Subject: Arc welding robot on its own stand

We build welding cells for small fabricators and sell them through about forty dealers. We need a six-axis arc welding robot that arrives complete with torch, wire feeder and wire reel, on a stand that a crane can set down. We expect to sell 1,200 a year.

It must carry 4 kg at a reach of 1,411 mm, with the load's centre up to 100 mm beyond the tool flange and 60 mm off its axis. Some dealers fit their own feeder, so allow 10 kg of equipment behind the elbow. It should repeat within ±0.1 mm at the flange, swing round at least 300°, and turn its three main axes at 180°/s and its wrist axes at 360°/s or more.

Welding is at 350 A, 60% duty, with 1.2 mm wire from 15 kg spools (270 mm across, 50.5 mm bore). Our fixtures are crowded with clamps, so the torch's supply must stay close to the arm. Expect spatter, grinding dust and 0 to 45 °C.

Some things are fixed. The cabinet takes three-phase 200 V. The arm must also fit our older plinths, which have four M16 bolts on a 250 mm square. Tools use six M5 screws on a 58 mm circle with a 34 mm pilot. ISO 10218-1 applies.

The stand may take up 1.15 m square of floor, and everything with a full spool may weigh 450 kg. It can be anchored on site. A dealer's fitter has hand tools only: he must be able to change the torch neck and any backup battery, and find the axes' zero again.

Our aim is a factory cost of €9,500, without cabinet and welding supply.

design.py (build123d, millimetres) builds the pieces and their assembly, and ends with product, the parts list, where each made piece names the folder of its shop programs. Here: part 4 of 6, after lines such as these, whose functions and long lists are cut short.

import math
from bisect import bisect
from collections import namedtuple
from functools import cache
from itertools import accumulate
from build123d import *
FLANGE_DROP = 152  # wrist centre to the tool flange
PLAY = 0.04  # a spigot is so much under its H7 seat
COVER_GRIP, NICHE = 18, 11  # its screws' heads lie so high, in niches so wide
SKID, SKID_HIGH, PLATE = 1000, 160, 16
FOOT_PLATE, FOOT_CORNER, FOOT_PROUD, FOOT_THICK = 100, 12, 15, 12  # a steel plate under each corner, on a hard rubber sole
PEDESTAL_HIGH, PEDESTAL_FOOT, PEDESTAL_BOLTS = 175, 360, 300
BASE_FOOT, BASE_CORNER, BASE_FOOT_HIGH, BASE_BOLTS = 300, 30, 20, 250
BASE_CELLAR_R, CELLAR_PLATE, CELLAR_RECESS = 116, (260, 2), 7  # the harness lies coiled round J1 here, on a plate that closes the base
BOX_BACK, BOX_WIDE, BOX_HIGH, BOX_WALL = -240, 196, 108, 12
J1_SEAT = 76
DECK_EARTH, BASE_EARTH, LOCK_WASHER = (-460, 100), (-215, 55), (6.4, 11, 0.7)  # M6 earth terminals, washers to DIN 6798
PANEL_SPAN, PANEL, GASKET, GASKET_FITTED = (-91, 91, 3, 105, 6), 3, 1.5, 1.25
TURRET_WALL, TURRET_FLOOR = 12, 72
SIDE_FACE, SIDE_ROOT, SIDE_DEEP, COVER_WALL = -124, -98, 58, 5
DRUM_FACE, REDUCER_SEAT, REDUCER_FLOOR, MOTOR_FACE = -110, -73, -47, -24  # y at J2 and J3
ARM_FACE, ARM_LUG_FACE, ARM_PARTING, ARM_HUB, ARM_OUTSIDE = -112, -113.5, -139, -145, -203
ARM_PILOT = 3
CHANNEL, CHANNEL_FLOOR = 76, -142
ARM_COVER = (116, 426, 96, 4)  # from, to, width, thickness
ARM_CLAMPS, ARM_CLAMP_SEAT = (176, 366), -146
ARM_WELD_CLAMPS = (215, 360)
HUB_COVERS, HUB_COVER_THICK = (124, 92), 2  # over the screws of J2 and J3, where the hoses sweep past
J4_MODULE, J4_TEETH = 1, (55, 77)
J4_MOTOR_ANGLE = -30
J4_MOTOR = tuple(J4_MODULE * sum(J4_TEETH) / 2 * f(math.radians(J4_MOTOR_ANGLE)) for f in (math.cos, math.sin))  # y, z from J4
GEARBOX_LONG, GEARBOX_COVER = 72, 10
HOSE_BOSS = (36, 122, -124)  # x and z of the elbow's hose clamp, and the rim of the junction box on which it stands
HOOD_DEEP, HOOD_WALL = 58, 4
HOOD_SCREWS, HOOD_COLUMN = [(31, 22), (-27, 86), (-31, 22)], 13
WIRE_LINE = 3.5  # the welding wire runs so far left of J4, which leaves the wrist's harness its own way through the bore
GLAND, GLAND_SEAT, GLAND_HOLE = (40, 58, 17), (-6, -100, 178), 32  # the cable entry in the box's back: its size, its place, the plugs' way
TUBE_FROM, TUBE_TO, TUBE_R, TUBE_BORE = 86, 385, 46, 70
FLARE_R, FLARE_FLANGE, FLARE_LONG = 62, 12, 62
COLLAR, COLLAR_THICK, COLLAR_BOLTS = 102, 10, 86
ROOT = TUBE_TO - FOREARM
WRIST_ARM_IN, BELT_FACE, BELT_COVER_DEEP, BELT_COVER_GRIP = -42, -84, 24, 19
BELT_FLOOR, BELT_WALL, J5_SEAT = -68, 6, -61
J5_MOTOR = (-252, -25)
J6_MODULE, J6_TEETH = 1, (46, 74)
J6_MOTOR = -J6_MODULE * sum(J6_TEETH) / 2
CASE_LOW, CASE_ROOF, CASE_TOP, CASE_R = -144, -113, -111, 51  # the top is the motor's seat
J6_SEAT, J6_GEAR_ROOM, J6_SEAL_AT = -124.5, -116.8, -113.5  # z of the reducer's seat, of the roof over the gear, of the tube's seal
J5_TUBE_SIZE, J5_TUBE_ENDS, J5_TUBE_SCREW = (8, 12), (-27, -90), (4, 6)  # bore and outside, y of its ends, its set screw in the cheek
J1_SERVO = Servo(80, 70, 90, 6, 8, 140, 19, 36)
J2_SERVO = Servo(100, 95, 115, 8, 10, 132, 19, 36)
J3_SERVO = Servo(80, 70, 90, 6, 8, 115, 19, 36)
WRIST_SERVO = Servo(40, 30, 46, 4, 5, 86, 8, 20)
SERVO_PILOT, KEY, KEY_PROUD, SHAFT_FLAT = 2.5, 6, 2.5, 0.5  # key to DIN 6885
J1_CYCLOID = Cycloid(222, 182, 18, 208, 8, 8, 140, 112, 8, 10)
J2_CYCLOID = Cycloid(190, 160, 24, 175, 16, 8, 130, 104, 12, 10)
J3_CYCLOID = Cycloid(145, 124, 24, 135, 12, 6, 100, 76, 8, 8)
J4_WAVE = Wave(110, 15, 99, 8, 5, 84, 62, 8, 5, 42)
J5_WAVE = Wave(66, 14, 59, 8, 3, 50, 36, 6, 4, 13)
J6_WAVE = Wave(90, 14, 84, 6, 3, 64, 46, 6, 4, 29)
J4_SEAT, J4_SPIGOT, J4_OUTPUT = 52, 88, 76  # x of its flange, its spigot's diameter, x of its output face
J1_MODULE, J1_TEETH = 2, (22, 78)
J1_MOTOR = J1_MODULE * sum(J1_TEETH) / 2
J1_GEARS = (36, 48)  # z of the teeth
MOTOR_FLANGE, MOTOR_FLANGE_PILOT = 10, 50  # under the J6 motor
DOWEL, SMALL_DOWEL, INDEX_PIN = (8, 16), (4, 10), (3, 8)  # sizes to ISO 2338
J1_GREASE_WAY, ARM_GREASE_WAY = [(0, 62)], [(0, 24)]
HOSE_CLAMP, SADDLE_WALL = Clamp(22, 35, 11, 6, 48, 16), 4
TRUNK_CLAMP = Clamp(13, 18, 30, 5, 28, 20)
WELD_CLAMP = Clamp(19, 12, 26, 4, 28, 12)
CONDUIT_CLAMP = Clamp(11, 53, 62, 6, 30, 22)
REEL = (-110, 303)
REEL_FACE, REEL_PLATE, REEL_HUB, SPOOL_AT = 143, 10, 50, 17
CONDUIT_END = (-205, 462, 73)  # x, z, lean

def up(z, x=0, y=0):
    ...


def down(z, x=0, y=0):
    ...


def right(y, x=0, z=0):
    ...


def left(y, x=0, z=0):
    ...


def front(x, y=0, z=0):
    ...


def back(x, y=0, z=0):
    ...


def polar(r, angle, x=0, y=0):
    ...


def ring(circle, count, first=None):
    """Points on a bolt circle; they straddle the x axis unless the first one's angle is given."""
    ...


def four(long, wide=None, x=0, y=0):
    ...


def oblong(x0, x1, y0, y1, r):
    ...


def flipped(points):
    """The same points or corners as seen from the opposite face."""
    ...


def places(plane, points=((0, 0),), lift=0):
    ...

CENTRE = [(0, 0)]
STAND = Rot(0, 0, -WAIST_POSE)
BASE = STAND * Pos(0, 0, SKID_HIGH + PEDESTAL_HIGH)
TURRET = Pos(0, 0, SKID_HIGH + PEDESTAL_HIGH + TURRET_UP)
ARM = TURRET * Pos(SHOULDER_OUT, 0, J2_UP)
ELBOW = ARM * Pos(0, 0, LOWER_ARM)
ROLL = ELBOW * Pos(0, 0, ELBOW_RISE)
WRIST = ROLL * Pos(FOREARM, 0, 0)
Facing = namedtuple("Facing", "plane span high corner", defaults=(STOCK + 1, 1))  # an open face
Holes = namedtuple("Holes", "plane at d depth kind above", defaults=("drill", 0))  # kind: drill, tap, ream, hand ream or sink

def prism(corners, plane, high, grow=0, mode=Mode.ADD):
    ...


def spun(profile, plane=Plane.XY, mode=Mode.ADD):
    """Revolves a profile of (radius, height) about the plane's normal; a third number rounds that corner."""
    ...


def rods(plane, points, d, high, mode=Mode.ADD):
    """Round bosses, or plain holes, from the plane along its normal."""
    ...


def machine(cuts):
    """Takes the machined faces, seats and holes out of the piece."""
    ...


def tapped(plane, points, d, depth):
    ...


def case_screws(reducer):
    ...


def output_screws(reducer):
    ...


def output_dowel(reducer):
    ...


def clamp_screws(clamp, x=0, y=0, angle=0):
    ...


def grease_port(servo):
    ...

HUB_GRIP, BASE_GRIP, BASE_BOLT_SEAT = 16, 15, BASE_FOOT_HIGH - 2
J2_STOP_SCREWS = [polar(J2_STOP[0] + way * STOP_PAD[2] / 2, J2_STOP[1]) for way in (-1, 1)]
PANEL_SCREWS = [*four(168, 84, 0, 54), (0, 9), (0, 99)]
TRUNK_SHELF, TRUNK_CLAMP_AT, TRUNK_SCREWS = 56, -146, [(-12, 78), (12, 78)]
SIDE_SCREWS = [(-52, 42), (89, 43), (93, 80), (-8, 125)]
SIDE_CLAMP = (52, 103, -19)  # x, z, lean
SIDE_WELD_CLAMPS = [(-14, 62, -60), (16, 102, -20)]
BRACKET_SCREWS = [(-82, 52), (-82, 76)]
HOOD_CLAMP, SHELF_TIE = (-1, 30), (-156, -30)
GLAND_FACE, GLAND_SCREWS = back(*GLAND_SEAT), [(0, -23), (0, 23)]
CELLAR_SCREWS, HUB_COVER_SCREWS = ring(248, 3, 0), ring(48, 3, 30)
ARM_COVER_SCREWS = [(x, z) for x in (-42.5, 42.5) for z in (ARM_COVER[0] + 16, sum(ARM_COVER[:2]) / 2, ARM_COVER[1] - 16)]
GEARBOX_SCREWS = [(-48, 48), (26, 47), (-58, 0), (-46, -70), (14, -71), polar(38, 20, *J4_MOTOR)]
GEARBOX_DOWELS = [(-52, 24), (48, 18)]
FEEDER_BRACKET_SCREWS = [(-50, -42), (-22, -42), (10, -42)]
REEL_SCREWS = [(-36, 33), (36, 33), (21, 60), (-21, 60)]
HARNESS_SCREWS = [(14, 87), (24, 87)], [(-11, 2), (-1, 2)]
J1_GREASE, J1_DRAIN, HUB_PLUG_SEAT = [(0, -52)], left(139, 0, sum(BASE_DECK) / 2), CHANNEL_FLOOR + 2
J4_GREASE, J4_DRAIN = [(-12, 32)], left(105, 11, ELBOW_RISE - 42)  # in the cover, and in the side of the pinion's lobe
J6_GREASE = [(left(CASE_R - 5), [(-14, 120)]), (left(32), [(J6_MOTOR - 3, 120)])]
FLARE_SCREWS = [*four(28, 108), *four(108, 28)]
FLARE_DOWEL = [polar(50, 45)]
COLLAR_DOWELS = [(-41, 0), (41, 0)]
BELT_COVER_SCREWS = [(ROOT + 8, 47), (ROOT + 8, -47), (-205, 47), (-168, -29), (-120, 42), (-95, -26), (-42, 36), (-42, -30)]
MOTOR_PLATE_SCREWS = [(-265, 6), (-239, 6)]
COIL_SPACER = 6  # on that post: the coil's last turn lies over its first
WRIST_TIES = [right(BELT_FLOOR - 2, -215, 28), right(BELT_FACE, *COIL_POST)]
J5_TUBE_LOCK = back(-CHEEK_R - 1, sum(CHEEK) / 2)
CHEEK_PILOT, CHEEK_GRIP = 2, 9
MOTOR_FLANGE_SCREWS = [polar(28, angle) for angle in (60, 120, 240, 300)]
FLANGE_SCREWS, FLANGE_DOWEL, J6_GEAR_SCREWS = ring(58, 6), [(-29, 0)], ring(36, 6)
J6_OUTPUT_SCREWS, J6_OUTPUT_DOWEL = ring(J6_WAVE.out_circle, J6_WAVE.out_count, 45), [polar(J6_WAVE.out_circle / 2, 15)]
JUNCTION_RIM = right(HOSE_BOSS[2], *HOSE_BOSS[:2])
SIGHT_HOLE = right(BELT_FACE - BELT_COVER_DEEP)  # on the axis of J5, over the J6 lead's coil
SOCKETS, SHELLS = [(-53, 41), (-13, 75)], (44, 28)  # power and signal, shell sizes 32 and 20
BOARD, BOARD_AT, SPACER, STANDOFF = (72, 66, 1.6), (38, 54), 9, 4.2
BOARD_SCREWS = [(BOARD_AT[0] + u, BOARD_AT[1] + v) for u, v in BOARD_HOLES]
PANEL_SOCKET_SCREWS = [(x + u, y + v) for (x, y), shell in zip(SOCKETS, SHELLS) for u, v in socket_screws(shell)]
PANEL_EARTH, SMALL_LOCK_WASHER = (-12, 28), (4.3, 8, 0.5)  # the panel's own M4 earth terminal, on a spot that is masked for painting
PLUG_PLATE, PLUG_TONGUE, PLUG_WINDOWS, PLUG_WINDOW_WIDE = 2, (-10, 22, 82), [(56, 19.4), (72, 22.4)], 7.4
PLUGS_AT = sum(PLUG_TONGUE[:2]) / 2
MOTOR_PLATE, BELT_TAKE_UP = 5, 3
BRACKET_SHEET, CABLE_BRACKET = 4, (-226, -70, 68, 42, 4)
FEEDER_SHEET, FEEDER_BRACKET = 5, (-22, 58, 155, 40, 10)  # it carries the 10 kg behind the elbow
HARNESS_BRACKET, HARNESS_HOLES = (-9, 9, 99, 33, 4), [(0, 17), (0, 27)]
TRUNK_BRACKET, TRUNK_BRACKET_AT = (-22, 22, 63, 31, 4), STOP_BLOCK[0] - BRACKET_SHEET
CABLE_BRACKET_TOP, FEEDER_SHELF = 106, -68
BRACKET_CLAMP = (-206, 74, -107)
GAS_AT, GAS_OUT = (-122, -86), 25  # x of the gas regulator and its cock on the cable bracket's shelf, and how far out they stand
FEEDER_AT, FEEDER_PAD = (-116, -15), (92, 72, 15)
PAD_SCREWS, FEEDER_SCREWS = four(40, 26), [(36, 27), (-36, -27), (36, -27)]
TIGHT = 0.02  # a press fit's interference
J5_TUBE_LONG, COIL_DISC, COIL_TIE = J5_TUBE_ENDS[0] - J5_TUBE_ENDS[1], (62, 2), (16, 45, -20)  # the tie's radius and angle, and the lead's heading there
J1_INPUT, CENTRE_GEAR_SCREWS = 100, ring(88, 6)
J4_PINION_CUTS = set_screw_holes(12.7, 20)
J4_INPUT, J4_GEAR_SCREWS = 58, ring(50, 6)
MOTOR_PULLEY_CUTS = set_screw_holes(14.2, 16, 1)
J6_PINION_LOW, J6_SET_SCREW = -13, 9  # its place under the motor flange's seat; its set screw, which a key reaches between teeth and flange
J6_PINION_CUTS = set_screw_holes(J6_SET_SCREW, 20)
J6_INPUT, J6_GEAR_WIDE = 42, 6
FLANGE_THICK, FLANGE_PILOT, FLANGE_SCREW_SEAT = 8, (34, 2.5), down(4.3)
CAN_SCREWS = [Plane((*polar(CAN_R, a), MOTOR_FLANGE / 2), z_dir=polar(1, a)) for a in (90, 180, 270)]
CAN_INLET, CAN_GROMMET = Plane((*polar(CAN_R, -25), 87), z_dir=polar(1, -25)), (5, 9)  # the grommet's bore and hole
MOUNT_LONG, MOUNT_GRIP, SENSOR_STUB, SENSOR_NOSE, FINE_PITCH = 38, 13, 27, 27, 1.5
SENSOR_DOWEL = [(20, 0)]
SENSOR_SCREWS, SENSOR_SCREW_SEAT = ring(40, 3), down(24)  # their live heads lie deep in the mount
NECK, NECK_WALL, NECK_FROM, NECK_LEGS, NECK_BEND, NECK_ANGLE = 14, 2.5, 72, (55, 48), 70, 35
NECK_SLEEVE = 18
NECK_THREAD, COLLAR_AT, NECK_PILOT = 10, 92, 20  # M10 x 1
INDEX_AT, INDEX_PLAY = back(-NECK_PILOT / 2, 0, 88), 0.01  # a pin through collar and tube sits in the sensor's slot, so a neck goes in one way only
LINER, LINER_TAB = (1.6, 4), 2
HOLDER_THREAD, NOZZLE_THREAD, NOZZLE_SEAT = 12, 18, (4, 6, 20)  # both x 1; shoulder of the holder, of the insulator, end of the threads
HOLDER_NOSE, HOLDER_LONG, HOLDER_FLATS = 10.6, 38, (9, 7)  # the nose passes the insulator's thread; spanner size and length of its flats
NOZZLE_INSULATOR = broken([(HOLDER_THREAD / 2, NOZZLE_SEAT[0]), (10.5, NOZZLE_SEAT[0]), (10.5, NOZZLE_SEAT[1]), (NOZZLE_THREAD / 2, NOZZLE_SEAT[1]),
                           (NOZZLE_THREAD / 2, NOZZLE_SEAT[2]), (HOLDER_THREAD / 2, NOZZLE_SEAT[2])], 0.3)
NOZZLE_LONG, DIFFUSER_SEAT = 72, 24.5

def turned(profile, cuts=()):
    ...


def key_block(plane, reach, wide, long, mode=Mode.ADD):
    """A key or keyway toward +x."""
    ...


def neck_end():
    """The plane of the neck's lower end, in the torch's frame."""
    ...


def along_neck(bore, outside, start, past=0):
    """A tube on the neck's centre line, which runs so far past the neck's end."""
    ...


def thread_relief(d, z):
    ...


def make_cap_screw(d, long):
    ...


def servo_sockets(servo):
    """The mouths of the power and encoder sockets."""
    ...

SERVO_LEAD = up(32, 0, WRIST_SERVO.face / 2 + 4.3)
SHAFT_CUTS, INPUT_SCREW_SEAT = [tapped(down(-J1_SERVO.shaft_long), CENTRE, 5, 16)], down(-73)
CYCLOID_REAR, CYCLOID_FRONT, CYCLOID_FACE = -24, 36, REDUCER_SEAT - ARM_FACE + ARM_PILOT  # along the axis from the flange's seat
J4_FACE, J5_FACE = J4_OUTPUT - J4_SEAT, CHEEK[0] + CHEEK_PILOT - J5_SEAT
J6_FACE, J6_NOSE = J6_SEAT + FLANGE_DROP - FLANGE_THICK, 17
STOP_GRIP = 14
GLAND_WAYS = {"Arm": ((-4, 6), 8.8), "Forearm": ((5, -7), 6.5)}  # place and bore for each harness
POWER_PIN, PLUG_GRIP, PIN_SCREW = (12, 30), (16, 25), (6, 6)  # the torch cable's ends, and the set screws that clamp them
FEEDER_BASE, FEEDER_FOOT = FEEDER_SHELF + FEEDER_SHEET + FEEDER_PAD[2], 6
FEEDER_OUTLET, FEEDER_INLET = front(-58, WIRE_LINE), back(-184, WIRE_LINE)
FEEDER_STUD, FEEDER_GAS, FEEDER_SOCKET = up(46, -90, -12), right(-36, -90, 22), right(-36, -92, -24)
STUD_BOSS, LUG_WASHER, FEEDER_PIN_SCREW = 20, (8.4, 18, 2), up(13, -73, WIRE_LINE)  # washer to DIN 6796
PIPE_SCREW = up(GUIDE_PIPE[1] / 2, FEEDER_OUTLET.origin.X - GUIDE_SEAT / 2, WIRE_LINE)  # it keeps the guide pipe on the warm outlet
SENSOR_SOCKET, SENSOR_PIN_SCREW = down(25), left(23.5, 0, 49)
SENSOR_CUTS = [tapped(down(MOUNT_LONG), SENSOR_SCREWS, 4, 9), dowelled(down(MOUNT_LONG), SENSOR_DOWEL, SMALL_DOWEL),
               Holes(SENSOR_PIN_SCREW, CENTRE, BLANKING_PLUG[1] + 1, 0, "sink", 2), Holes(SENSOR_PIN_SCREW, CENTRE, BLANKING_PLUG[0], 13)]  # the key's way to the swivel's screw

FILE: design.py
SWIVEL, SWIVEL_COLLAR = (10, 60), (12.5, 43, 55)  # radius and end; radius, from and to
SWIVEL_CUTS = [Holes(SENSOR_SOCKET, CENTRE, POWER_PIN[0], POWER_PIN[1] + 1), tapped(left(SWIVEL_COLLAR[0], 0, SENSOR_PIN_SCREW.origin.Z), CENTRE, PIN_SCREW[0], 9)]


def swivel_profile(gap=0):
    (r, low), (collar, z0, z1), top = SWIVEL, SWIVEL_COLLAR, SENSOR_SOCKET.origin.Z
    return [(2.5, top), (r + gap, top), (r + gap, z0 - gap), (collar + gap, z0 - gap), (collar + gap, z1 + gap), (r + gap, z1 + gap), (r + gap, low + gap), (2.5, low + gap)]


def make_sensor_swivel():
    """The sensor's cable socket. It turns freely in the sensor, so the torch turns round a cable that stands still."""
    return turned(swivel_profile(), SWIVEL_CUTS)


def make_shock_sensor():
    """Pilot, insulated body, rubber boot and the threaded, slotted nose that takes the neck; wire and gas pass through it."""
    stub, nose, seat, floor, top = SENSOR_STUB / 2 - PLAY, SENSOR_NOSE / 2, NECK_PILOT / 2, NECK_FROM - LINER_TAB - 0.6, SENSOR_SOCKET.origin.Z
    with BuildPart() as sensor:
        spun([(2.5, top), (stub, top), (stub, MOUNT_LONG), (24.5, MOUNT_LONG), (24.5, 64, 3), (21, 66), (23, 70), (19, 74), (21, 78), (18, 80), (nose, 80), (nose, COLLAR_AT),
              (seat + 0.6, COLLAR_AT), (seat, COLLAR_AT - 1.6), (seat, floor), (5, floor), (2.5, floor - 4)])
        key_block(up(INDEX_AT.origin.Z - 2.5).rotated((0, 0, 180)), SENSOR_NOSE, INDEX_PIN[0] + INDEX_PLAY, 10, Mode.SUBTRACT)
        spun(swivel_profile(0.05), mode=Mode.SUBTRACT)
        machine(SENSOR_CUTS)
    return sensor.part


def make_neck_liner():
    """A close-wound coil that leads the wire to the contact tip; the gas passes its tab on both sides."""
    with BuildPart() as liner:
        along_neck(*LINER, NECK_FROM - LINER_TAB, 31)
        prism(oblong(-6.5, 6.5, -2.5, 2.5, 2), down(NECK_FROM), LINER_TAB)
        rods(down(NECK_FROM), CENTRE, LINER[0], LINER_TAB, Mode.SUBTRACT)
    return liner.part


def make_neck_sleeve():
    with BuildPart() as sleeve:
        along_neck(NECK + 0.04, NECK_SLEEVE, COLLAR_AT + 5.2, NOZZLE_SEAT[0] - 0.3)
    return sleeve.part


def make_nozzle_insulator():
    """Two threaded brass sleeves with glass-bonded mica between them."""
    with BuildPart() as insulator:
        spun(NOZZLE_INSULATOR)
        thread_relief(NOZZLE_THREAD, NOZZLE_SEAT[1])
    return insulator.part


def make_gas_diffuser():
    """Its skirt spreads the holder's four jets into a ring, and shields the insulator from the arc and its spatter; the nozzle traps its collar."""
    bore, seat = HOLDER_NOSE / 2 + 0.1, NOZZLE_SEAT[2]
    return turned([(bore, seat), (8.4, seat), (8.4, DIFFUSER_SEAT), (7.9, DIFFUSER_SEAT), (7.9, 31), (6.5, 31), (6.5, seat + 2), (bore, seat + 2)])


def make_contact_tip():
    flats = [Facing(side, (-5, 5, -4, 4)) for side in (front(3.5, 0, 7), back(-3.5, 0, 7))]
    return turned([(0.7, -7), (3, -7), (3, 0), (4, 0), (4, 22), (2.5, 33), (0.7, 33)], flats)


# ================================================================ where the pieces sit
def on(frame, plane, turn=0):
    return frame * plane.location * Rot(0, 0, turn)


def spread(frame, plane, points):
    return [frame * place for place in places(plane, points)]


def clocking(frame, plane, points, relieved=1):
    """A diamond pin's place, with its lands across the radius and its relieved half above (1) or below (-1) the plane."""
    (x, y), = points
    return on(frame, plane) * Pos(x, y) * Rot(0, 0, math.degrees(math.atan2(y, x))) * Rot(90 - 90 * relieved, 0, 0)


def meshed(toward, teeth):
    """The turn that puts one of a gear's gaps toward its mate."""
    return toward + 180 / teeth


FEET = [STAND * Rot(0, 0, turn) * Pos(*[(FOOT_PLATE - SKID) / 2 - FOOT_PROUD] * 2) for turn in range(0, 360, 90)]
PANEL_AT = on(BASE, front(BOX_BACK - GASKET_FITTED - PANEL))
SOCKETS_AT = spread(PANEL_AT, down(0), flipped(SOCKETS)[::-1])
J1_UNIT, J2_UNIT, J3_UNIT = on(TURRET, down(0)), on(ARM, right(REDUCER_SEAT)), on(ELBOW, right(REDUCER_SEAT))
J4_UNIT, J5_UNIT, J6_UNIT = on(ROLL, front(J4_SEAT)), on(WRIST, left(J5_SEAT)), on(WRIST, down(J6_SEAT))
J6_DRIVE = on(WRIST, up(CASE_TOP, J6_MOTOR))
SERVOS = [J1_SERVO, J2_SERVO, J3_SERVO, WRIST_SERVO, WRIST_SERVO, WRIST_SERVO]
MOTORS = [on(TURRET, up(TURRET_FLOOR, 0, J1_MOTOR), -90), on(ARM, left(MOTOR_FACE), 90), on(ELBOW, left(MOTOR_FACE), 90),
          on(ROLL, back(-GEARBOX_COVER, *J4_MOTOR)), on(WRIST, left(BELT_FLOOR, *J5_MOTOR), 90), on(J6_DRIVE, up(MOTOR_FLANGE), -90)]
J1_SHAFT = on(TURRET, up(TURRET_FLOOR, 0, J1_MOTOR), meshed(-90, J1_TEETH[0]))
J4_SHAFT = on(ROLL, back(-GEARBOX_COVER, *J4_MOTOR), meshed(180 - J4_MOTOR_ANGLE, J4_TEETH[0]))
J6_MESH = meshed(0, J6_TEETH[1])
CENTRE_GEAR_AT, J1_PINION_AT = on(TURRET, up(J1_GEARS[0]), 90), on(J1_SHAFT, up(-J1_SERVO.shaft_long - 0.5))
J4_GEAR_AT, J4_PINION_AT, J4_FLANGE_AT = on(ROLL, back(16), -J4_MOTOR_ANGLE), on(J4_SHAFT, up(-25)), on(ROLL, front(J4_OUTPUT - 2))
MOTOR_PULLEY_AT, MOTOR_PLATE_AT = on(MOTORS[4], down(-4), 180), on(WRIST, right(BELT_FLOOR, *J5_MOTOR))
J6_PINION_AT, J6_GEAR_AT = on(J6_DRIVE, up(J6_PINION_LOW)), on(WRIST, up(J6_SEAT + 1), J6_MESH)
TOOL_FLANGE_AT = on(WRIST, up(-FLANGE_DROP))
TORCH = on(WRIST, down(-FLANGE_DROP))
TIP = on(TORCH, neck_end())
TORCH_PLUGS = [on(ROLL, FEEDER_OUTLET), on(TORCH, SENSOR_SOCKET)]
PIN_SCREW_TOP = (POWER_PIN[0] - PLAY) / 2 + PIN_SCREW[1]
PIN_SCREWS = [on(ROLL, up(PIN_SCREW_TOP, FEEDER_PIN_SCREW.origin.X, WIRE_LINE)), on(TORCH, left(PIN_SCREW_TOP, 0, SENSOR_PIN_SCREW.origin.Z))]
EARTH_POINTS = [on(STAND, up(SKID_HIGH + LOCK_WASHER[2], *DECK_EARTH)), on(BASE, up(BOX_HIGH + LOCK_WASHER[2], *BASE_EARTH))]
PANEL_EARTH_AT = on(PANEL_AT, up(PANEL + SMALL_LOCK_WASHER[2], *PANEL_EARTH))
JUNCTION_AT, GLAND_AT = on(ELBOW, JUNCTION_RIM), on(ELBOW, GLAND_FACE)
HOOD_AT = ELBOW * Pos(HOSE_BOSS[0], HOSE_BOSS[2] - GASKET_FITTED, HOSE_BOSS[1])
HUB_COVERS_AT = [on(frame, right(CHANNEL_FLOOR)) for frame in (ARM, ELBOW)]
J5_TUBE_AT = on(WRIST, right(J5_TUBE_ENDS[0]))
J5_TUBE_SCREW_AT = on(WRIST, back((PLAY - J5_TUBE_SIZE[1]) / 2 - J5_TUBE_SCREW[1], J5_TUBE_LOCK.origin.Y))
BLANKING_PLUGS = [on(WRIST, SIGHT_HOLE), on(TORCH, SENSOR_PIN_SCREW)]
ARM_COVER_AT = on(ARM, right(ARM_OUTSIDE))
TRUNK_CLAMP_PLACE = on(BASE, down(TRUNK_SHELF, TRUNK_CLAMP_AT), -90)
HOSE_CLAMPS = [on(TURRET, right(SIDE_FACE, *SIDE_CLAMP[:2]), SIDE_CLAMP[2]), *[on(ARM, right(ARM_CLAMP_SEAT, 0, z)) for z in ARM_CLAMPS], on(JUNCTION_AT, up(PLUG_PLATE))]
WELD_CLAMPS = [on(TURRET, right(SIDE_FACE - BRACKET_SHEET, *BRACKET_CLAMP[:2]), BRACKET_CLAMP[2]), *[on(TURRET, right(SIDE_FACE - SIDE_DEEP, x, z), lean) for x, z, lean in SIDE_WELD_CLAMPS],
               *[on(ARM_COVER_AT, up(ARM_COVER[3], 0, z)) for z in ARM_WELD_CLAMPS], on(HOOD_AT, right(-HOOD_DEEP, *HOOD_CLAMP))]
GAS_PLACES = [on(TURRET, up(CABLE_BRACKET_TOP, x, SIDE_FACE - GAS_OUT)) for x in GAS_AT]
REEL_AT, CONDUIT_CLAMP_AT = on(TURRET, left(REEL_FACE + REEL_PLATE, *REEL)), on(TURRET, left(REEL_FACE + REEL_PLATE, *CONDUIT_END[:2]), -CONDUIT_END[2])
J1_BRACKET_AT = on(TURRET, front(HARNESS_SCREWS[0][0][0] - HARNESS_HOLES[0][1], SIDE_FACE - BRACKET_SHEET, HARNESS_SCREWS[0][0][1]), 90)
HARNESS_BRACKET_AT = on(WRIST, left(HARNESS_SCREWS[1][0][0] - HARNESS_HOLES[0][1], ROOT, -HARNESS_SCREWS[1][0][1]), -90)
TIE_MOUNTS = [on(ROLL, down(FEEDER_SHELF, *SHELF_TIE), -90), on(WRIST, WRIST_TIES[0]), on(WRIST, WRIST_TIES[1].offset(COIL_SPACER), -25)]
DOWELS = [clocking(BASE, up(J1_SEAT), output_dowel(J1_CYCLOID), -1), clocking(J2_UNIT, up(CYCLOID_FACE), output_dowel(J2_CYCLOID)), clocking(J3_UNIT, up(CYCLOID_FACE), output_dowel(J3_CYCLOID))]
DIAMOND_PINS = [clocking(J4_UNIT, up(J4_FACE), output_dowel(J4_WAVE), -1), clocking(J5_UNIT, up(J5_FACE), output_dowel(J5_WAVE), -1), clocking(J6_UNIT, up(J6_FACE), J6_OUTPUT_DOWEL, -1)]
SMALL_DOWELS = [*spread(ROLL, front(TUBE_FROM), FLARE_DOWEL), *spread(ROLL, front(TUBE_TO), COLLAR_DOWELS), *spread(ROLL, front(0), GEARBOX_DOWELS),
                *spread(TORCH, up(0), FLANGE_DOWEL), *spread(TORCH, up(MOUNT_LONG), SENSOR_DOWEL)]
SET_SCREW, FLAT_AT = 5, WRIST_SERVO.shaft / 2 - SHAFT_FLAT
SET_SCREWS = [on(frame, front(FLAT_AT + SET_SCREW, 0, cuts[0].plane.origin.Z))
              for frame, cuts in ((J4_PINION_AT, J4_PINION_CUTS), (MOTOR_PULLEY_AT, MOTOR_PULLEY_CUTS), (J6_PINION_AT, J6_PINION_CUTS))]
SET_SCREWS += [on(frame, left((WRIST_SERVO.shaft - TIGHT) / 2 + SET_SCREW, 0, cuts[1].plane.origin.Z)) for frame, cuts in ((J4_PINION_AT, J4_PINION_CUTS), (J6_PINION_AT, J6_PINION_CUTS))]
SEALING_WASHER = 1  # DIN 7603
GREASE_PLUGS = [*spread(TURRET, left(REEL_FACE + SEALING_WASHER), J1_GREASE), on(BASE, J1_DRAIN.offset(SEALING_WASHER)),
                *[place for frame, servo in ((ARM, J2_SERVO), (ELBOW, J3_SERVO))
                  for place in spread(frame, left(MOTOR_FACE + SEALING_WASHER), grease_port(servo)) + spread(frame, right(HUB_PLUG_SEAT - SEALING_WASHER), ARM_GREASE_WAY)]]
GREASE_RINGS = [*spread(BASE, up(J1_SEAT), J1_GREASE_WAY), *[place for frame in (ARM, ELBOW) for place in spread(frame, left(ARM_FACE - ARM_PILOT), flipped(ARM_GREASE_WAY))]]
WRIST_PLUGS = [*spread(ROLL, back(-GEARBOX_COVER - SEALING_WASHER), flipped(J4_GREASE)), on(ELBOW, J4_DRAIN.offset(SEALING_WASHER)),
               *[place for plane, at in J6_GREASE for place in spread(WRIST, plane.offset(SEALING_WASHER), at)]]


def motor_screws(axis, long):
    servo = SERVOS[axis - 1]
    return servo.screw, long, spread(MOTORS[axis - 1], up(servo.flange), ring(servo.circle, 4))


def clamped(clamp, frames, long):
    return clamp.screw, long, [place for frame in frames for place in spread(frame, up(clamp.high), clamp_screws(clamp))]


# ISO 4762 cap screws, class 12.9; on the arm they go in with threadlocker, which also seals those that reach grease: thread, length, places
SCREWS = {
    "Grease plug": (8, 10, GREASE_PLUGS),
    "Small grease plug": (6, 8, WRIST_PLUGS),
    "Pedestal bolt": (16, 35, spread(STAND, up(SKID_HIGH + PLATE + 3), four(PEDESTAL_BOLTS))),
    "Base bolt": (16, 45, spread(BASE, up(BASE_BOLT_SEAT + 3), four(BASE_BOLTS))),
    "Panel screw": (5, 12, spread(PANEL_AT, down(0), flipped(PANEL_SCREWS))),
    "Socket screw": (3, 6, spread(PANEL_AT, down(-3), flipped(PANEL_SOCKET_SCREWS))),
    "Board screw": (3, 6, spread(PANEL_AT, up(PANEL + SPACER + BOARD[2]), BOARD_SCREWS)),
    "Trunk clamp screw": clamped(TRUNK_CLAMP, [TRUNK_CLAMP_PLACE], 35),
    "Trunk bracket screw": (6, 12, spread(BASE, back(TRUNK_BRACKET_AT), flipped(TRUNK_SCREWS))),
    "J1 carrier screw": (10, 35, spread(BASE, down(J1_SEAT - BASE_GRIP), output_screws(J1_CYCLOID))),
    "Cellar screw": (4, 10, spread(BASE, down(CELLAR_RECESS - CELLAR_PLATE[1]), CELLAR_SCREWS)),

    "J1 case screw": (8, 35, spread(J1_UNIT, up(J1_CYCLOID.flange), case_screws(J1_CYCLOID))),
    "Centre gear screw": (5, 12, spread(CENTRE_GEAR_AT, up(7), CENTRE_GEAR_SCREWS)),
    "Pinion screw": (5, 16, [on(J1_PINION_AT, down(-3.5))]),
    "J1 motor screw": motor_screws(1, 20),
    "J2 case screw": (8, 40, spread(J2_UNIT, up(J2_CYCLOID.flange), case_screws(J2_CYCLOID))),
    "J2 input screw": (5, 50, [on(MOTORS[1], INPUT_SCREW_SEAT)]),
    "J2 motor screw": motor_screws(2, 25),
    "J2 hub screw": (10, 35, spread(J2_UNIT, up(CYCLOID_FACE + HUB_GRIP), output_screws(J2_CYCLOID))),
    "Stop pad screw": (10, 35, spread(ARM, right(DRUM_FACE - STOP_GRIP), J2_STOP_SCREWS)),
    "Side cover screw": (5, 30, spread(TURRET, right(SIDE_FACE - COVER_GRIP), SIDE_SCREWS)),
    "Cable bracket screw": (6, 16, spread(TURRET, right(SIDE_FACE - BRACKET_SHEET), BRACKET_SCREWS)),
    "Harness bracket screw": (4, 12, spread(TURRET, right(SIDE_FACE - BRACKET_SHEET), HARNESS_SCREWS[0])),
    "Reel bracket screw": (8, 25, spread(TURRET, left(REEL_FACE + REEL_PLATE), flipped(REEL_SCREWS))),
    "Conduit clamp screw": clamped(CONDUIT_CLAMP, [CONDUIT_CLAMP_AT], 70),
    "Turret hose screw": clamped(HOSE_CLAMP, HOSE_CLAMPS[:1], 20),
    "Bracket clamp screw": clamped(WELD_CLAMP, WELD_CLAMPS[:1], 30),
    "Turret clamp screw": clamped(WELD_CLAMP, WELD_CLAMPS[1:3], 35),
    "Arm hose screw": clamped(HOSE_CLAMP, HOSE_CLAMPS[1:3], 20),
    "Arm clamp screw": clamped(WELD_CLAMP, WELD_CLAMPS[3:5], 30),
    "Arm cover screw": (4, 10, spread(ARM_COVER_AT, up(ARM_COVER[3]), ARM_COVER_SCREWS)),
    "J3 hub screw": (8, 30, spread(J3_UNIT, up(CYCLOID_FACE + HUB_GRIP), output_screws(J3_CYCLOID))),
    "Hub cover screw": (4, 10, [place for frame in HUB_COVERS_AT for place in spread(frame, up(HUB_COVER_THICK), HUB_COVER_SCREWS)]),
    "J3 case screw": (6, 35, spread(J3_UNIT, up(J3_CYCLOID.flange), case_screws(J3_CYCLOID))),
    "J3 input screw": (5, 50, [on(MOTORS[2], INPUT_SCREW_SEAT)]),
    "J3 motor screw": motor_screws(3, 20),
    "Elbow hose screw": clamped(HOSE_CLAMP, HOSE_CLAMPS[3:], 25),
    "Cable entry screw": (4, 25, spread(GLAND_AT, up(GLAND[2]), GLAND_SCREWS)),
    "Hood screw": (5, 30, spread(HOOD_AT, right(-COVER_GRIP), HOOD_SCREWS)),
    "Hood clamp screw": clamped(WELD_CLAMP, WELD_CLAMPS[5:], 35),
    "J4 case screw": (5, 25, spread(J4_UNIT, up(J4_WAVE.flange), case_screws(J4_WAVE))),
    "J4 gear screw": (3, 16, spread(J4_GEAR_AT, up(11), J4_GEAR_SCREWS)),
    "J4 motor screw": motor_screws(4, 12),
    "Gearbox cover screw": (4, 20, spread(ROLL, back(-GEARBOX_COVER), flipped(GEARBOX_SCREWS))),
    "Elbow tie screw": (4, 6, [on(TIE_MOUNTS[0], up(2))]),
    "Feeder bracket screw": (6, 14, spread(ROLL, back(-GEARBOX_COVER - FEEDER_SHEET), flipped(FEEDER_BRACKET_SCREWS))),
    "Feeder pad screw": (6, 16, spread(ROLL, down(FEEDER_SHELF, *FEEDER_AT), PAD_SCREWS)),
    "Feeder screw": (6, 16, spread(ROLL, up(FEEDER_BASE + FEEDER_FOOT, *FEEDER_AT), FEEDER_SCREWS)),
    "Guide pipe screw": (3, 6, [on(ROLL, PIPE_SCREW)]),
    # These three clamp a ring lug, and their heads stand off by its thickness
    "Earth screw": (6, 12, EARTH_POINTS),
    "Panel earth screw": (4, 6, [PANEL_EARTH_AT]),
    "Lug screw": (8, 20, [on(ROLL, FEEDER_STUD.offset(LUG_WASHER[2]))]),
    "J4 flange screw": (5, 16, spread(J4_FLANGE_AT, up(9), output_screws(J4_WAVE))),
    "Forearm screw": (6, 20, spread(ROLL, front(TUBE_FROM + FLARE_FLANGE), FLARE_SCREWS)),
    "Collar screw": (6, 20, spread(ROLL, back(TUBE_TO - COLLAR_THICK), four(COLLAR_BOLTS))),
    "Wrist bracket screw": (4, 10, spread(WRIST, back(ROOT - BRACKET_SHEET), HARNESS_SCREWS[1])),
    "J5 case screw": (3, 20, spread(J5_UNIT, up(J5_WAVE.flange), case_screws(J5_WAVE))),
    "J5 motor screw": motor_screws(5, 10),
    "Motor plate screw": (4, 12, spread(WRIST, right(BELT_FLOOR - MOTOR_PLATE), MOTOR_PLATE_SCREWS)),
    "Wrist tie screw": (4, 10, [on(TIE_MOUNTS[1], up(2))]),
    "Coil tie screw": (4, 16, [on(TIE_MOUNTS[2], up(2))]),
    "Belt cover screw": (3, 25, spread(WRIST, right(BELT_FACE - BELT_COVER_GRIP), BELT_COVER_SCREWS)),
    "Cheek screw": (4, 16, spread(J5_UNIT, up(J5_FACE + CHEEK_GRIP), output_screws(J5_WAVE))),
    "Motor flange screw": (3, 16, spread(J6_DRIVE, up(MOTOR_FLANGE), MOTOR_FLANGE_SCREWS)),
    "J6 motor screw": motor_screws(6, 10),
    "Can screw": (3, 6, [on(J6_DRIVE, plane) for plane in CAN_SCREWS]),
    "J6 case screw": (3, 20, spread(J6_UNIT, up(J6_WAVE.flange), case_screws(J6_WAVE))),
    "Tool flange screw": (4, 10, spread(TOOL_FLANGE_AT, FLANGE_SCREW_SEAT, J6_OUTPUT_SCREWS)),
    "J6 gear screw": (3, 10, spread(J6_GEAR_AT, up(J6_GEAR_WIDE), J6_GEAR_SCREWS)),
    "Sensor screw": (4, 20, spread(TORCH, SENSOR_SCREW_SEAT, SENSOR_SCREWS)),
    "Torch screw": (5, 20, spread(TORCH, up(MOUNT_GRIP), FLANGE_SCREWS)),
}


def copies(spots, piece):
    return [place * piece for place in spots]


def screws(name):
    d, long, spots = SCREWS[name]
    return copies(spots, make_cap_screw(d, long))


# ================================================================ wiring
# Rails, all from the cabinet, which holds the mains breaker, each rail's fuse, the servo amplifiers, the brake supply and the two-channel stop circuit:
#   200 V three-phase, one amplifier a motor (J1 4.3 A, J2 5.7 A, J3 3 A, J4 to J6 0.9 A; peaks limited to 13, 11.8, 8.2, 2.7, 2 and 2.3 A): power socket, pins 1 to 18
#   24 V for the brakes (0.5 A, wrist 0.3 A): pins 31 to 42, behind a band of earth pins and empty ones; the stop circuit drops both rails and the brakes close
#   24 V for the feeder's motor (3 A) and gas valve (0.2 A): power socket, pins 43 to 46
#   5 V, 0.5 A for the encoders: signal socket, encoder board, three wires and a screened, twisted data pair to each
#   the feeder's speed: RS-422 pulses, likewise on a screened, twisted pair
#   3.6 V from the board's own cell backs the encoders up, through 100 ohms against a short and a diode against charging
#   the shock sensor's break contact: torch cable, feeder, board, signal socket, to the cabinet's stop input
#   protective earth: a core to each motor (pins 19 to 24), one to the connector panel and its sockets' shells (pin 25), and a 6 mm2 wire each to the base and the skid
#   welding current, 350 A at 60% duty: outside cable, feeder, torch cable, contact tip; it returns through the work
CONNECTORS = {"Power": "46 poles 500 V 22 A", "Signal": "22 poles 50 V 3 A"}
POWER_PINS = sorted(ring(37, 21) + ring(26, 15) + ring(15, 9) + CENTRE)  # numbered from one side across
SIGNAL_PINS = ring(21, 14) + ring(11, 8)
MOTOR_AMPS = (4.3, 5.7, 3, 0.9, 0.9, 0.9)
FEEDER_SIGNALS = ["+5V", "GND", "SHOCK_A", "SHOCK_B", "FEED_A", "FEED_B", "SCREEN"]
FEEDER_POWER = [("FEED_P", "AWG20", "red", 3), ("FEED_N", "AWG20", "black", 3), ("GAS_P", "AWG24", "orange", 0.2), ("GAS_N", "AWG24", "grey", 0.2)]
SIGNALS = ["+5V", "+5V", "GND", "GND", *[f"SD{k}_{side}" for k in range(1, 7) for side in "AB"], *FEEDER_SIGNALS[2:], "SCREEN"]
SIGNAL_COLOURS = ("red", "black", "orange", "blue", "white", "grey")
WELD_AMPS = 270  # 350 A at 60% duty, as a steady current


def point(frame, *local):
    return [round(v, 2) + 0.0 for v in (frame * Pos(*local or (0, 0, 0))).position]


def heading(frame, *local):
    return [round(v, 5) + 0.0 for v in ((frame * Pos(*local or (0, 0, 1))).position - frame.position).normalized()]


def via(frame, *points):
    return [point(frame, *p) for p in points]


def encoder_nets(k):
    return ["+5V", "GND", "VBAT", f"SD{k}_A", f"SD{k}_B", "SCREEN"]


def motor_wires(k):
    size, thin, brake = ("AWG18", "AWG24", 0.5) if k < 4 else ("AWG22", "AWG22", 0.3) if k == 4 else ("AWG24", "AWG24", 0.3)
    return [*[(f"{phase}{k}", size, colour, MOTOR_AMPS[k - 1]) for phase, colour in zip("UVW", ("red", "white", "black"))], (f"PE{k}", size, "green-yellow", 0),
            (f"BRAKE{k}_P", thin, "yellow", brake), (f"BRAKE{k}_N", thin, "blue", brake)]


def end(copy, by, frame, **words):
    return {"on": copy, "by": by, "at": point(frame), "out": heading(frame), "row": heading(frame, 1, 0, 0), **words}


def tails(copy, frame, spots):
    """The contacts at the back of a round socket; each joint gets a shrink sleeve."""
    return end(copy, "solder", on(frame, down(-12)), pins={str(k): point(frame, x, y, -12) for k, (x, y) in enumerate(spots, 1)})


def clamp_hold(copy, frame, clamp):
    return {"by": copy, "at": point(frame, 0, 0, clamp.centre), "along": heading(frame, 0, 1, 0)}


def breakout(frame, at, along):
    return {"at": point(frame, *at), "along": heading(frame, *along)}


def sleeved(*run, cover="braid"):
    return {"via": list(run), "cover": cover}


def tie_hold(k, high, **words):
    return {"tie": f"Tie mount-{k}", **breakout(TIE_MOUNTS[k - 1], (9.5, 0, high), (1, 0, 0)), **words}


def entry_hold(harness, **words):
    return {"by": "Cable entry-1", **breakout(GLAND_AT, (*GLAND_WAYS[harness][0], GLAND[2] / 2), (0, 0, 1)), **words}


def spiral(frame, radii, angles, z, rise=0):
    """Points of a coil round the frame's axis, 45 degrees apart."""
    (r0, r1), (a0, a1), steps = radii, angles, abs(angles[1] - angles[0]) // 45
    return via(frame, *[(*polar(r0 + (r1 - r0) * k / steps, a0 + (a1 - a0) * k / steps), z + rise * k / steps) for k in range(steps + 1)])


def pins(plug, first=1, count=6):
    return [f"{plug}.{pin}" for pin in range(first, first + count)]


def power_wires(wires, starts, ends):
    """Fine-stranded, as they twist in the joints."""
    return [[net, a, b, f"{size} flex PTFE 600 V {colour}", amps] for (net, size, colour, amps), a, b in zip(wires, starts, ends)]


def signal_wires(nets, starts, ends):
    return [[net, a, b, f"AWG28 flex PTFE {colour}", 0.08] for net, a, b, colour in zip(nets, starts, ends, SIGNAL_COLOURS)]


def data_pair(nets, starts, ends):
    """The last three lines: a thin twisted pair under a served screen, and its drain wire."""
    cores = [[net, a.split(".")[1], b.split(".")[1], colour, 0.02] for net, a, b, colour in zip(nets[-3:], starts[-3:], ends[-3:], SIGNAL_COLOURS[-3:])]
    return {"kind": "3x0.08 screened PTFE robot cable, twisted pair and drain", "d": 1.9, "from": starts[0].split(".")[0], "to": ends[0].split(".")[0], "cores": cores}


def conductors(power, signals):
    return {"wires": [wire for line in power for wire in power_wires(*line)] + [wire for nets, *ends in signals for wire in signal_wires(nets[:-3], *ends)],
            "cables": [data_pair(*line) for line in signals]}


# Plug pairs where the harnesses part, in the junction box's plate and under the belt cover: the link, the housing, the place (its z toward the second harness), the two harnesses
INLINE = {"wrist power": ("elbow", "Micro-Fit 2x6", on(JUNCTION_AT, down(PLUG_PLATE + 3, PLUGS_AT, PLUG_WINDOWS[0][0])), "Arm", "Forearm"),
          "wrist signal": ("elbow", "Micro-Fit 2x7", on(JUNCTION_AT, down(PLUG_PLATE + 3, PLUGS_AT, PLUG_WINDOWS[1][0])), "Arm", "Forearm"),
          "m5": ("forearm", "Micro-Fit 2x3", on(WRIST, back(-232, -89, -1)), "Forearm", "J5 lead"),
          "e5": ("forearm", "JST PHD 6", on(WRIST, back(-232, -89, 11)), "Forearm", "J5 lead"),
          "m6": ("forearm", "Micro-Fit 2x3", on(WRIST, front(-140, -60, 2)), "Forearm", "J6 lead"),
          "e6": ("forearm", "JST PHD 6", on(WRIST, front(-140, -60, 14)), "Forearm", "J6 lead")}
WRIST_AXES = ((5, 1), (6, 7))  # and the first pin of each in the elbow's plugs


def inline_ends(harness):
    return {name: {"body": body, "by": by, "at": point(frame), "out": heading(frame, 0, 0, 1 if harness == outer else -1), "row": heading(frame, 1, 0, 0),
                   "mates": f"{inner if harness == outer else outer}.{name}", "keyed": "numbered sleeve"}
            for name, (body, by, frame, inner, outer) in INLINE.items() if harness in (inner, outer)}


def socket_pins(k):
    """A motor's phases, earth and brake in the power socket."""
    return [f"power.{pin}" for pin in (3 * k - 2, 3 * k - 1, 3 * k, 18 + k, 29 + 2 * k, 30 + 2 * k)]


def arm_harness():
    """From the base to the elbow. It is drawn in from the base's window, and its clamps are closed afterwards. Outside the castings it lies in hose or closed sleeve."""
    ends = {"power": tails("Power socket-1", SOCKETS_AT[0], POWER_PINS), "feeder": end("Wire feeder-1", "M17 12", on(ROLL, FEEDER_SOCKET)), **inline_ends("Arm")}
    for k in range(1, 8):
        ends[f"b{k}"] = {"board": "Encoder board-1", "ref": f"J{k}", "keyed": "numbered sleeve"}
    for k, (servo, frame) in enumerate(zip(SERVOS[:4], MOTORS), 1):
        for name, plug, mouth in zip("me", ("M17 6", "M12 6") if k < 4 else ("M12 power 6", "M8 6"), servo_sockets(servo)):
            ends[f"{name}{k}"] = end(f"J{k} motor-1", plug, on(frame, mouth), keyed="numbered sleeve")
    for name in ("m2", "e2"):
        ends[name].update(exit=[0, 0, -1], row=[0, 1, 0])  # angled plugs
    plugs = {**{k: (pins(f"m{k}"), pins(f"e{k}")) for k in range(1, 5)}, **{k: (pins("wrist power", first), pins("wrist signal", first)) for k, first in WRIST_AXES}}
    return {
        "name": "Arm", "after": "Feeder screw-1", "ends": ends,
        "holds": {"trunk": clamp_hold("Trunk clamp-1", TRUNK_CLAMP_PLACE, TRUNK_CLAMP),
                  **{f"hose{k}": clamp_hold(f"Hose clamp-{k}", frame, HOSE_CLAMP) for k, frame in enumerate(HOSE_CLAMPS, 1)},
                  "tie1": tie_hold(1, 11.5), "mast": {"tie": "J1 bracket-1", **breakout(J1_BRACKET_AT, (21, -124, 10.6), (1, 0, 0))},
                  "box": breakout(BASE, (-172, 0, 38), (1, 0, 0)), "cavity": breakout(TURRET, (24, -42, 150), (0.3, -1, -0.15)), "outlet": breakout(TURRET, (103, 74, 143), (0.4, 0.5, 1)),
                  "fork": breakout(HOSE_CLAMPS[3], (0, 22, HOSE_CLAMP.centre), (0, 1, 0)), "entry": entry_hold("Arm"), "hood": breakout(ELBOW, (-42, -104, 170), (-1, 0, -0.2))},
        "runs": [
            # service loops: the panel comes out far enough to unplug the board and change its cell
            sleeved("power", 240, *via(BASE, (-200, -56, 50), (-160, -68, 62), (-138, -55, 42), (-160, -42, 26), (-192, -30, 28), (-196, -8, 36)), "box"),
            *[sleeved(f"b{k}", long, *via(BASE, (-203, 62, 80 - 4 * k), (-165, 72, 80 - 4 * k), (-138, 58, 42), (-160, 42, 26), (-190, 30, 28), (-195, 8, 36)), "box")
              for k, long in enumerate((265, 255, 220, 260, 245, 230, 255), 1)],
            sleeved("box", 26, "trunk"),
            # J1 winds and unwinds a greased coil in the base's cellar, so that the whole length shares the turn
            sleeved("trunk", 1240, *via(BASE, (-112, -8, 33), (-88, -42, 22)), *spiral(BASE, (100, 50), (240, 825), 15), *via(BASE, (-40, 18, 16), (-30, -10, 26), (-6, -8, 55)),
                    *via(TURRET, (3, 0, 10), (6, -2, 72)), "mast"),
            sleeved("mast", 74, *via(TURRET, (12, -15, 141)), "cavity"),
            sleeved("cavity", 230, *via(TURRET, (48, -70, 142), (84, -58, 132), (99, -15, 126), (100, 30, 126)), "outlet", cover="sleeve"),
            *[sleeved(*run, cover="sleeve") for run in (
                ("outlet", 125, *via(TURRET, (122, 90, 168), (143, 98, 150), (130, 100, 129)), "m1"), ("outlet", 100, *via(TURRET, (122, 87, 174), (118, 98, 198)), "e1"),
                ("outlet", 160, *via(TURRET, (100, 68, 182), (62, 36, 215)), "m2"), ("outlet", 140, *via(TURRET, (100, 80, 184), (68, 84, 218)), "e2"))],
            sleeved("cavity", 262, *via(TURRET, (16, -70, 136), (-12, -90, 108), (-30, -138, 74), (14, -156, 54)), "hose1"),
            sleeved("hose1", 386, *via(TURRET, (92, -176, 200), (138, -192, 300)), "hose2", cover="conduit 16"), sleeved("hose2", 191, "hose3"),
            sleeved("hose3", 330, *via(ELBOW, (5, -186, -60), (28, -178, 30)), "hose4", cover="conduit 16"), sleeved("hose4", 22, "fork"),
            sleeved("fork", 94, *via(ELBOW, (28, -152, 166), (18, -128, 172), (10, -108, 172)), "entry", cover="sleeve"),
            sleeved("fork", 52, *via(ELBOW, (42, -160, 168)), "wrist power"), sleeved("fork", 72, *via(ELBOW, (40, -168, 172), (43, -160, 191)), "wrist signal"),
            *[sleeved(*run, cover="sleeve") for run in (
                ("entry", 28, "hood"), ("hood", 115, *via(ELBOW, (-66, -118, 164), (-82, -136, 154), (-92, -120, 146)), "feeder"), ("hood", 205, *via(ELBOW, (-80, -102, 175), (-122, -98, 150), (-150, -72, 100)), "tie1"),
                ("tie1", 170, *via(ELBOW, (-160, 25, 60), (-140, 22, 6)), "m3"), ("tie1", 205, *via(ELBOW, (-158, 55, 65), (-132, 77, 6)), "e3"),
                ("tie1", 120, *via(ELBOW, (-140, 36, 100)), "m4"), ("tie1", 155, *via(ELBOW, (-140, 52, 103)), "e4"))]],
        **conductors([*[(motor_wires(k), socket_pins(k), to) for k, (to, _) in plugs.items()], (FEEDER_POWER, pins("power", 43), pins("feeder", 9))],
                     [*[(encoder_nets(k), pins(f"b{k}"), to) for k, (_, to) in plugs.items()], (FEEDER_SIGNALS, pins("b7", count=7), pins("feeder", count=7))])}


def forearm_harness():
    """It is tied into the wrist arm on the bench; its tail goes back through J4 as that is put on, and then into the junction box."""
    ends = inline_ends("Forearm")
    for name in ("wrist power", "wrist signal"):
        ends[name]["after"] = "Plug plate-1"
    return {
        "name": "Forearm", "after": "Wrist tie screw-1", "ends": ends,
        "holds": {"fork": breakout(ELBOW, (16, -94, 185), (-1, 0, 0)), "entry": entry_hold("Forearm", after="Cable entry-1"), "tie2": tie_hold(2, 9.5),
                  "root": {"tie": "Harness bracket-1", **breakout(HARNESS_BRACKET_AT, (0, -85, 7.6), (0, 1, 0))}},
        "runs": [sleeved("wrist power", 42, "fork"), sleeved("wrist signal", 42, "fork"), sleeved("fork", 31, "entry", cover="sleeve"),
                 sleeved("entry", 470, *via(ROLL, (-44, -86, 13), (-54, -55, 8), (-42, -24, 2), (-14, -13, 0), (100, -13, 0), (200, -18, -6)), "root", cover="sleeve"),
                 sleeved("root", 230, *via(WRIST, (-297, -16, 20), (-268, -32, 28), (-266, -62, 28), (-248, -81, 28)), "tie2", cover="sleeve"),
                 ["tie2", 90, *via(WRIST, (-184, -86, 22), (-186, -91, 4)), "m5"], ["tie2", 105, *via(WRIST, (-184, -82, 32), (-174, -88, 21), (-186, -91, 10)), "e5"],
                 ["tie2", 75, *via(WRIST, (-180, -72, 20), (-166, -62, 6)), "m6"], ["tie2", 75, *via(WRIST, (-178, -73, 22), (-162, -62, 15)), "e6"]],
        **conductors([(motor_wires(k), pins("wrist power", first), pins(f"m{k}")) for k, first in WRIST_AXES],
                     [(encoder_nets(k), pins("wrist signal", first), pins(f"e{k}")) for k, first in WRIST_AXES])}


def j5_lead():
    """The motor's own leads, with the data pair twisted and screened as far as the encoder."""
    return {"name": "J5 lead", "after": "Wrist tie screw-1", "ends": {"motor": end("J5 motor-1", "lead", on(MOTORS[4], SERVO_LEAD), pitch=0.4), **inline_ends("J5 lead")},
            "holds": {"fork": breakout(WRIST, (-264, -90, 3), (1, 0, 0.2))},
            "runs": [sleeved("motor", 100, *via(WRIST, (-277, -25, -18), (-278, -38, -10), (-279, -72, -10), (-276, -87, -4)), "fork"), ["fork", 26, "m5"], ["fork", 32, "e5"]],
            **conductors([(motor_wires(5), pins("motor"), pins("m5"))], [(encoder_nets(5), pins("motor", 7), pins("e5"))])}


def j6_lead():
    """A spare part with plugs at both ends, in a glass-silicone sleeve that bears spatter. From the can to the tie on the J5 tube's disc it moves with the wrist;
    from there it lies round the axis like a clock spring, which J5 bends and does not twist."""
    disc, (tie_r, tie_angle, tie_way) = on(J5_TUBE_AT, up(J5_TUBE_LONG + 2.5)), COIL_TIE
    sockets = {name: end("J6 motor-1", by, on(MOTORS[5], SERVO_LEAD) * Pos(x, 0), after="Motor flange screw-1") for name, by, x in (("power", "Micro-Fit 2x3", -5), ("encoder", "JST PHD 6", 6))}
    return {"name": "J6 lead", "after": "J5 tube screw-1", "ends": {**sockets, **{name: {**plug, "fitted_in_place": True} for name, plug in inline_ends("J6 lead").items()}},
            "holds": {"motor": breakout(WRIST, (-36, 2, -44), (0, 0, 1)), "can": {"by": "Can grommet-1", **breakout(on(J6_DRIVE, CAN_INLET), (0, 0, -1), (0, 0, 1))},
                      "disc": {"tie": "Coil disc-1", **breakout(disc, (*polar(tie_r, tie_angle), 0), (*polar(1, tie_way), 0))},
                      "tie3": tie_hold(3, 8.5), "fork": breakout(WRIST, (-110, -62, 2), (-1, 0.2, 0.2))},
            "runs": [["power", 18, "motor"], ["encoder", 24, "motor"], *[sleeved(*run, cover="sleeve") for run in (
                ("motor", 33, *via(WRIST, (-39, -4, -29)), "can"),
                ("can", 135, *via(WRIST, (-9, -13, -9), (0, -28, 0), (0, -70, 0), (-1, -90, 0), (-3, -98, 7), (2, -96, 13)), "disc"),
                ("disc", 255, *spiral(disc, (22, 25), (tie_angle - 45, tie_angle - 495), 0, COIL_SPACER), *via(WRIST, (-26, -98.5, -20)), "tie3"),
                ("tie3", 74, *via(WRIST, (-78, -94, 1), (-92, -73, 0)), "fork"))], ["fork", 23, "m6"], ["fork", 31, "e6"]],
            **conductors([(motor_wires(6), pins("power"), pins("m6"))], [(encoder_nets(6), pins("encoder"), pins("e6"))])}


def welding_leads(starts, ends):
    return [["WELD", a, b, "16 mm2 flex silicone black", WELD_AMPS / 3] for a, b in zip(starts, ends)]
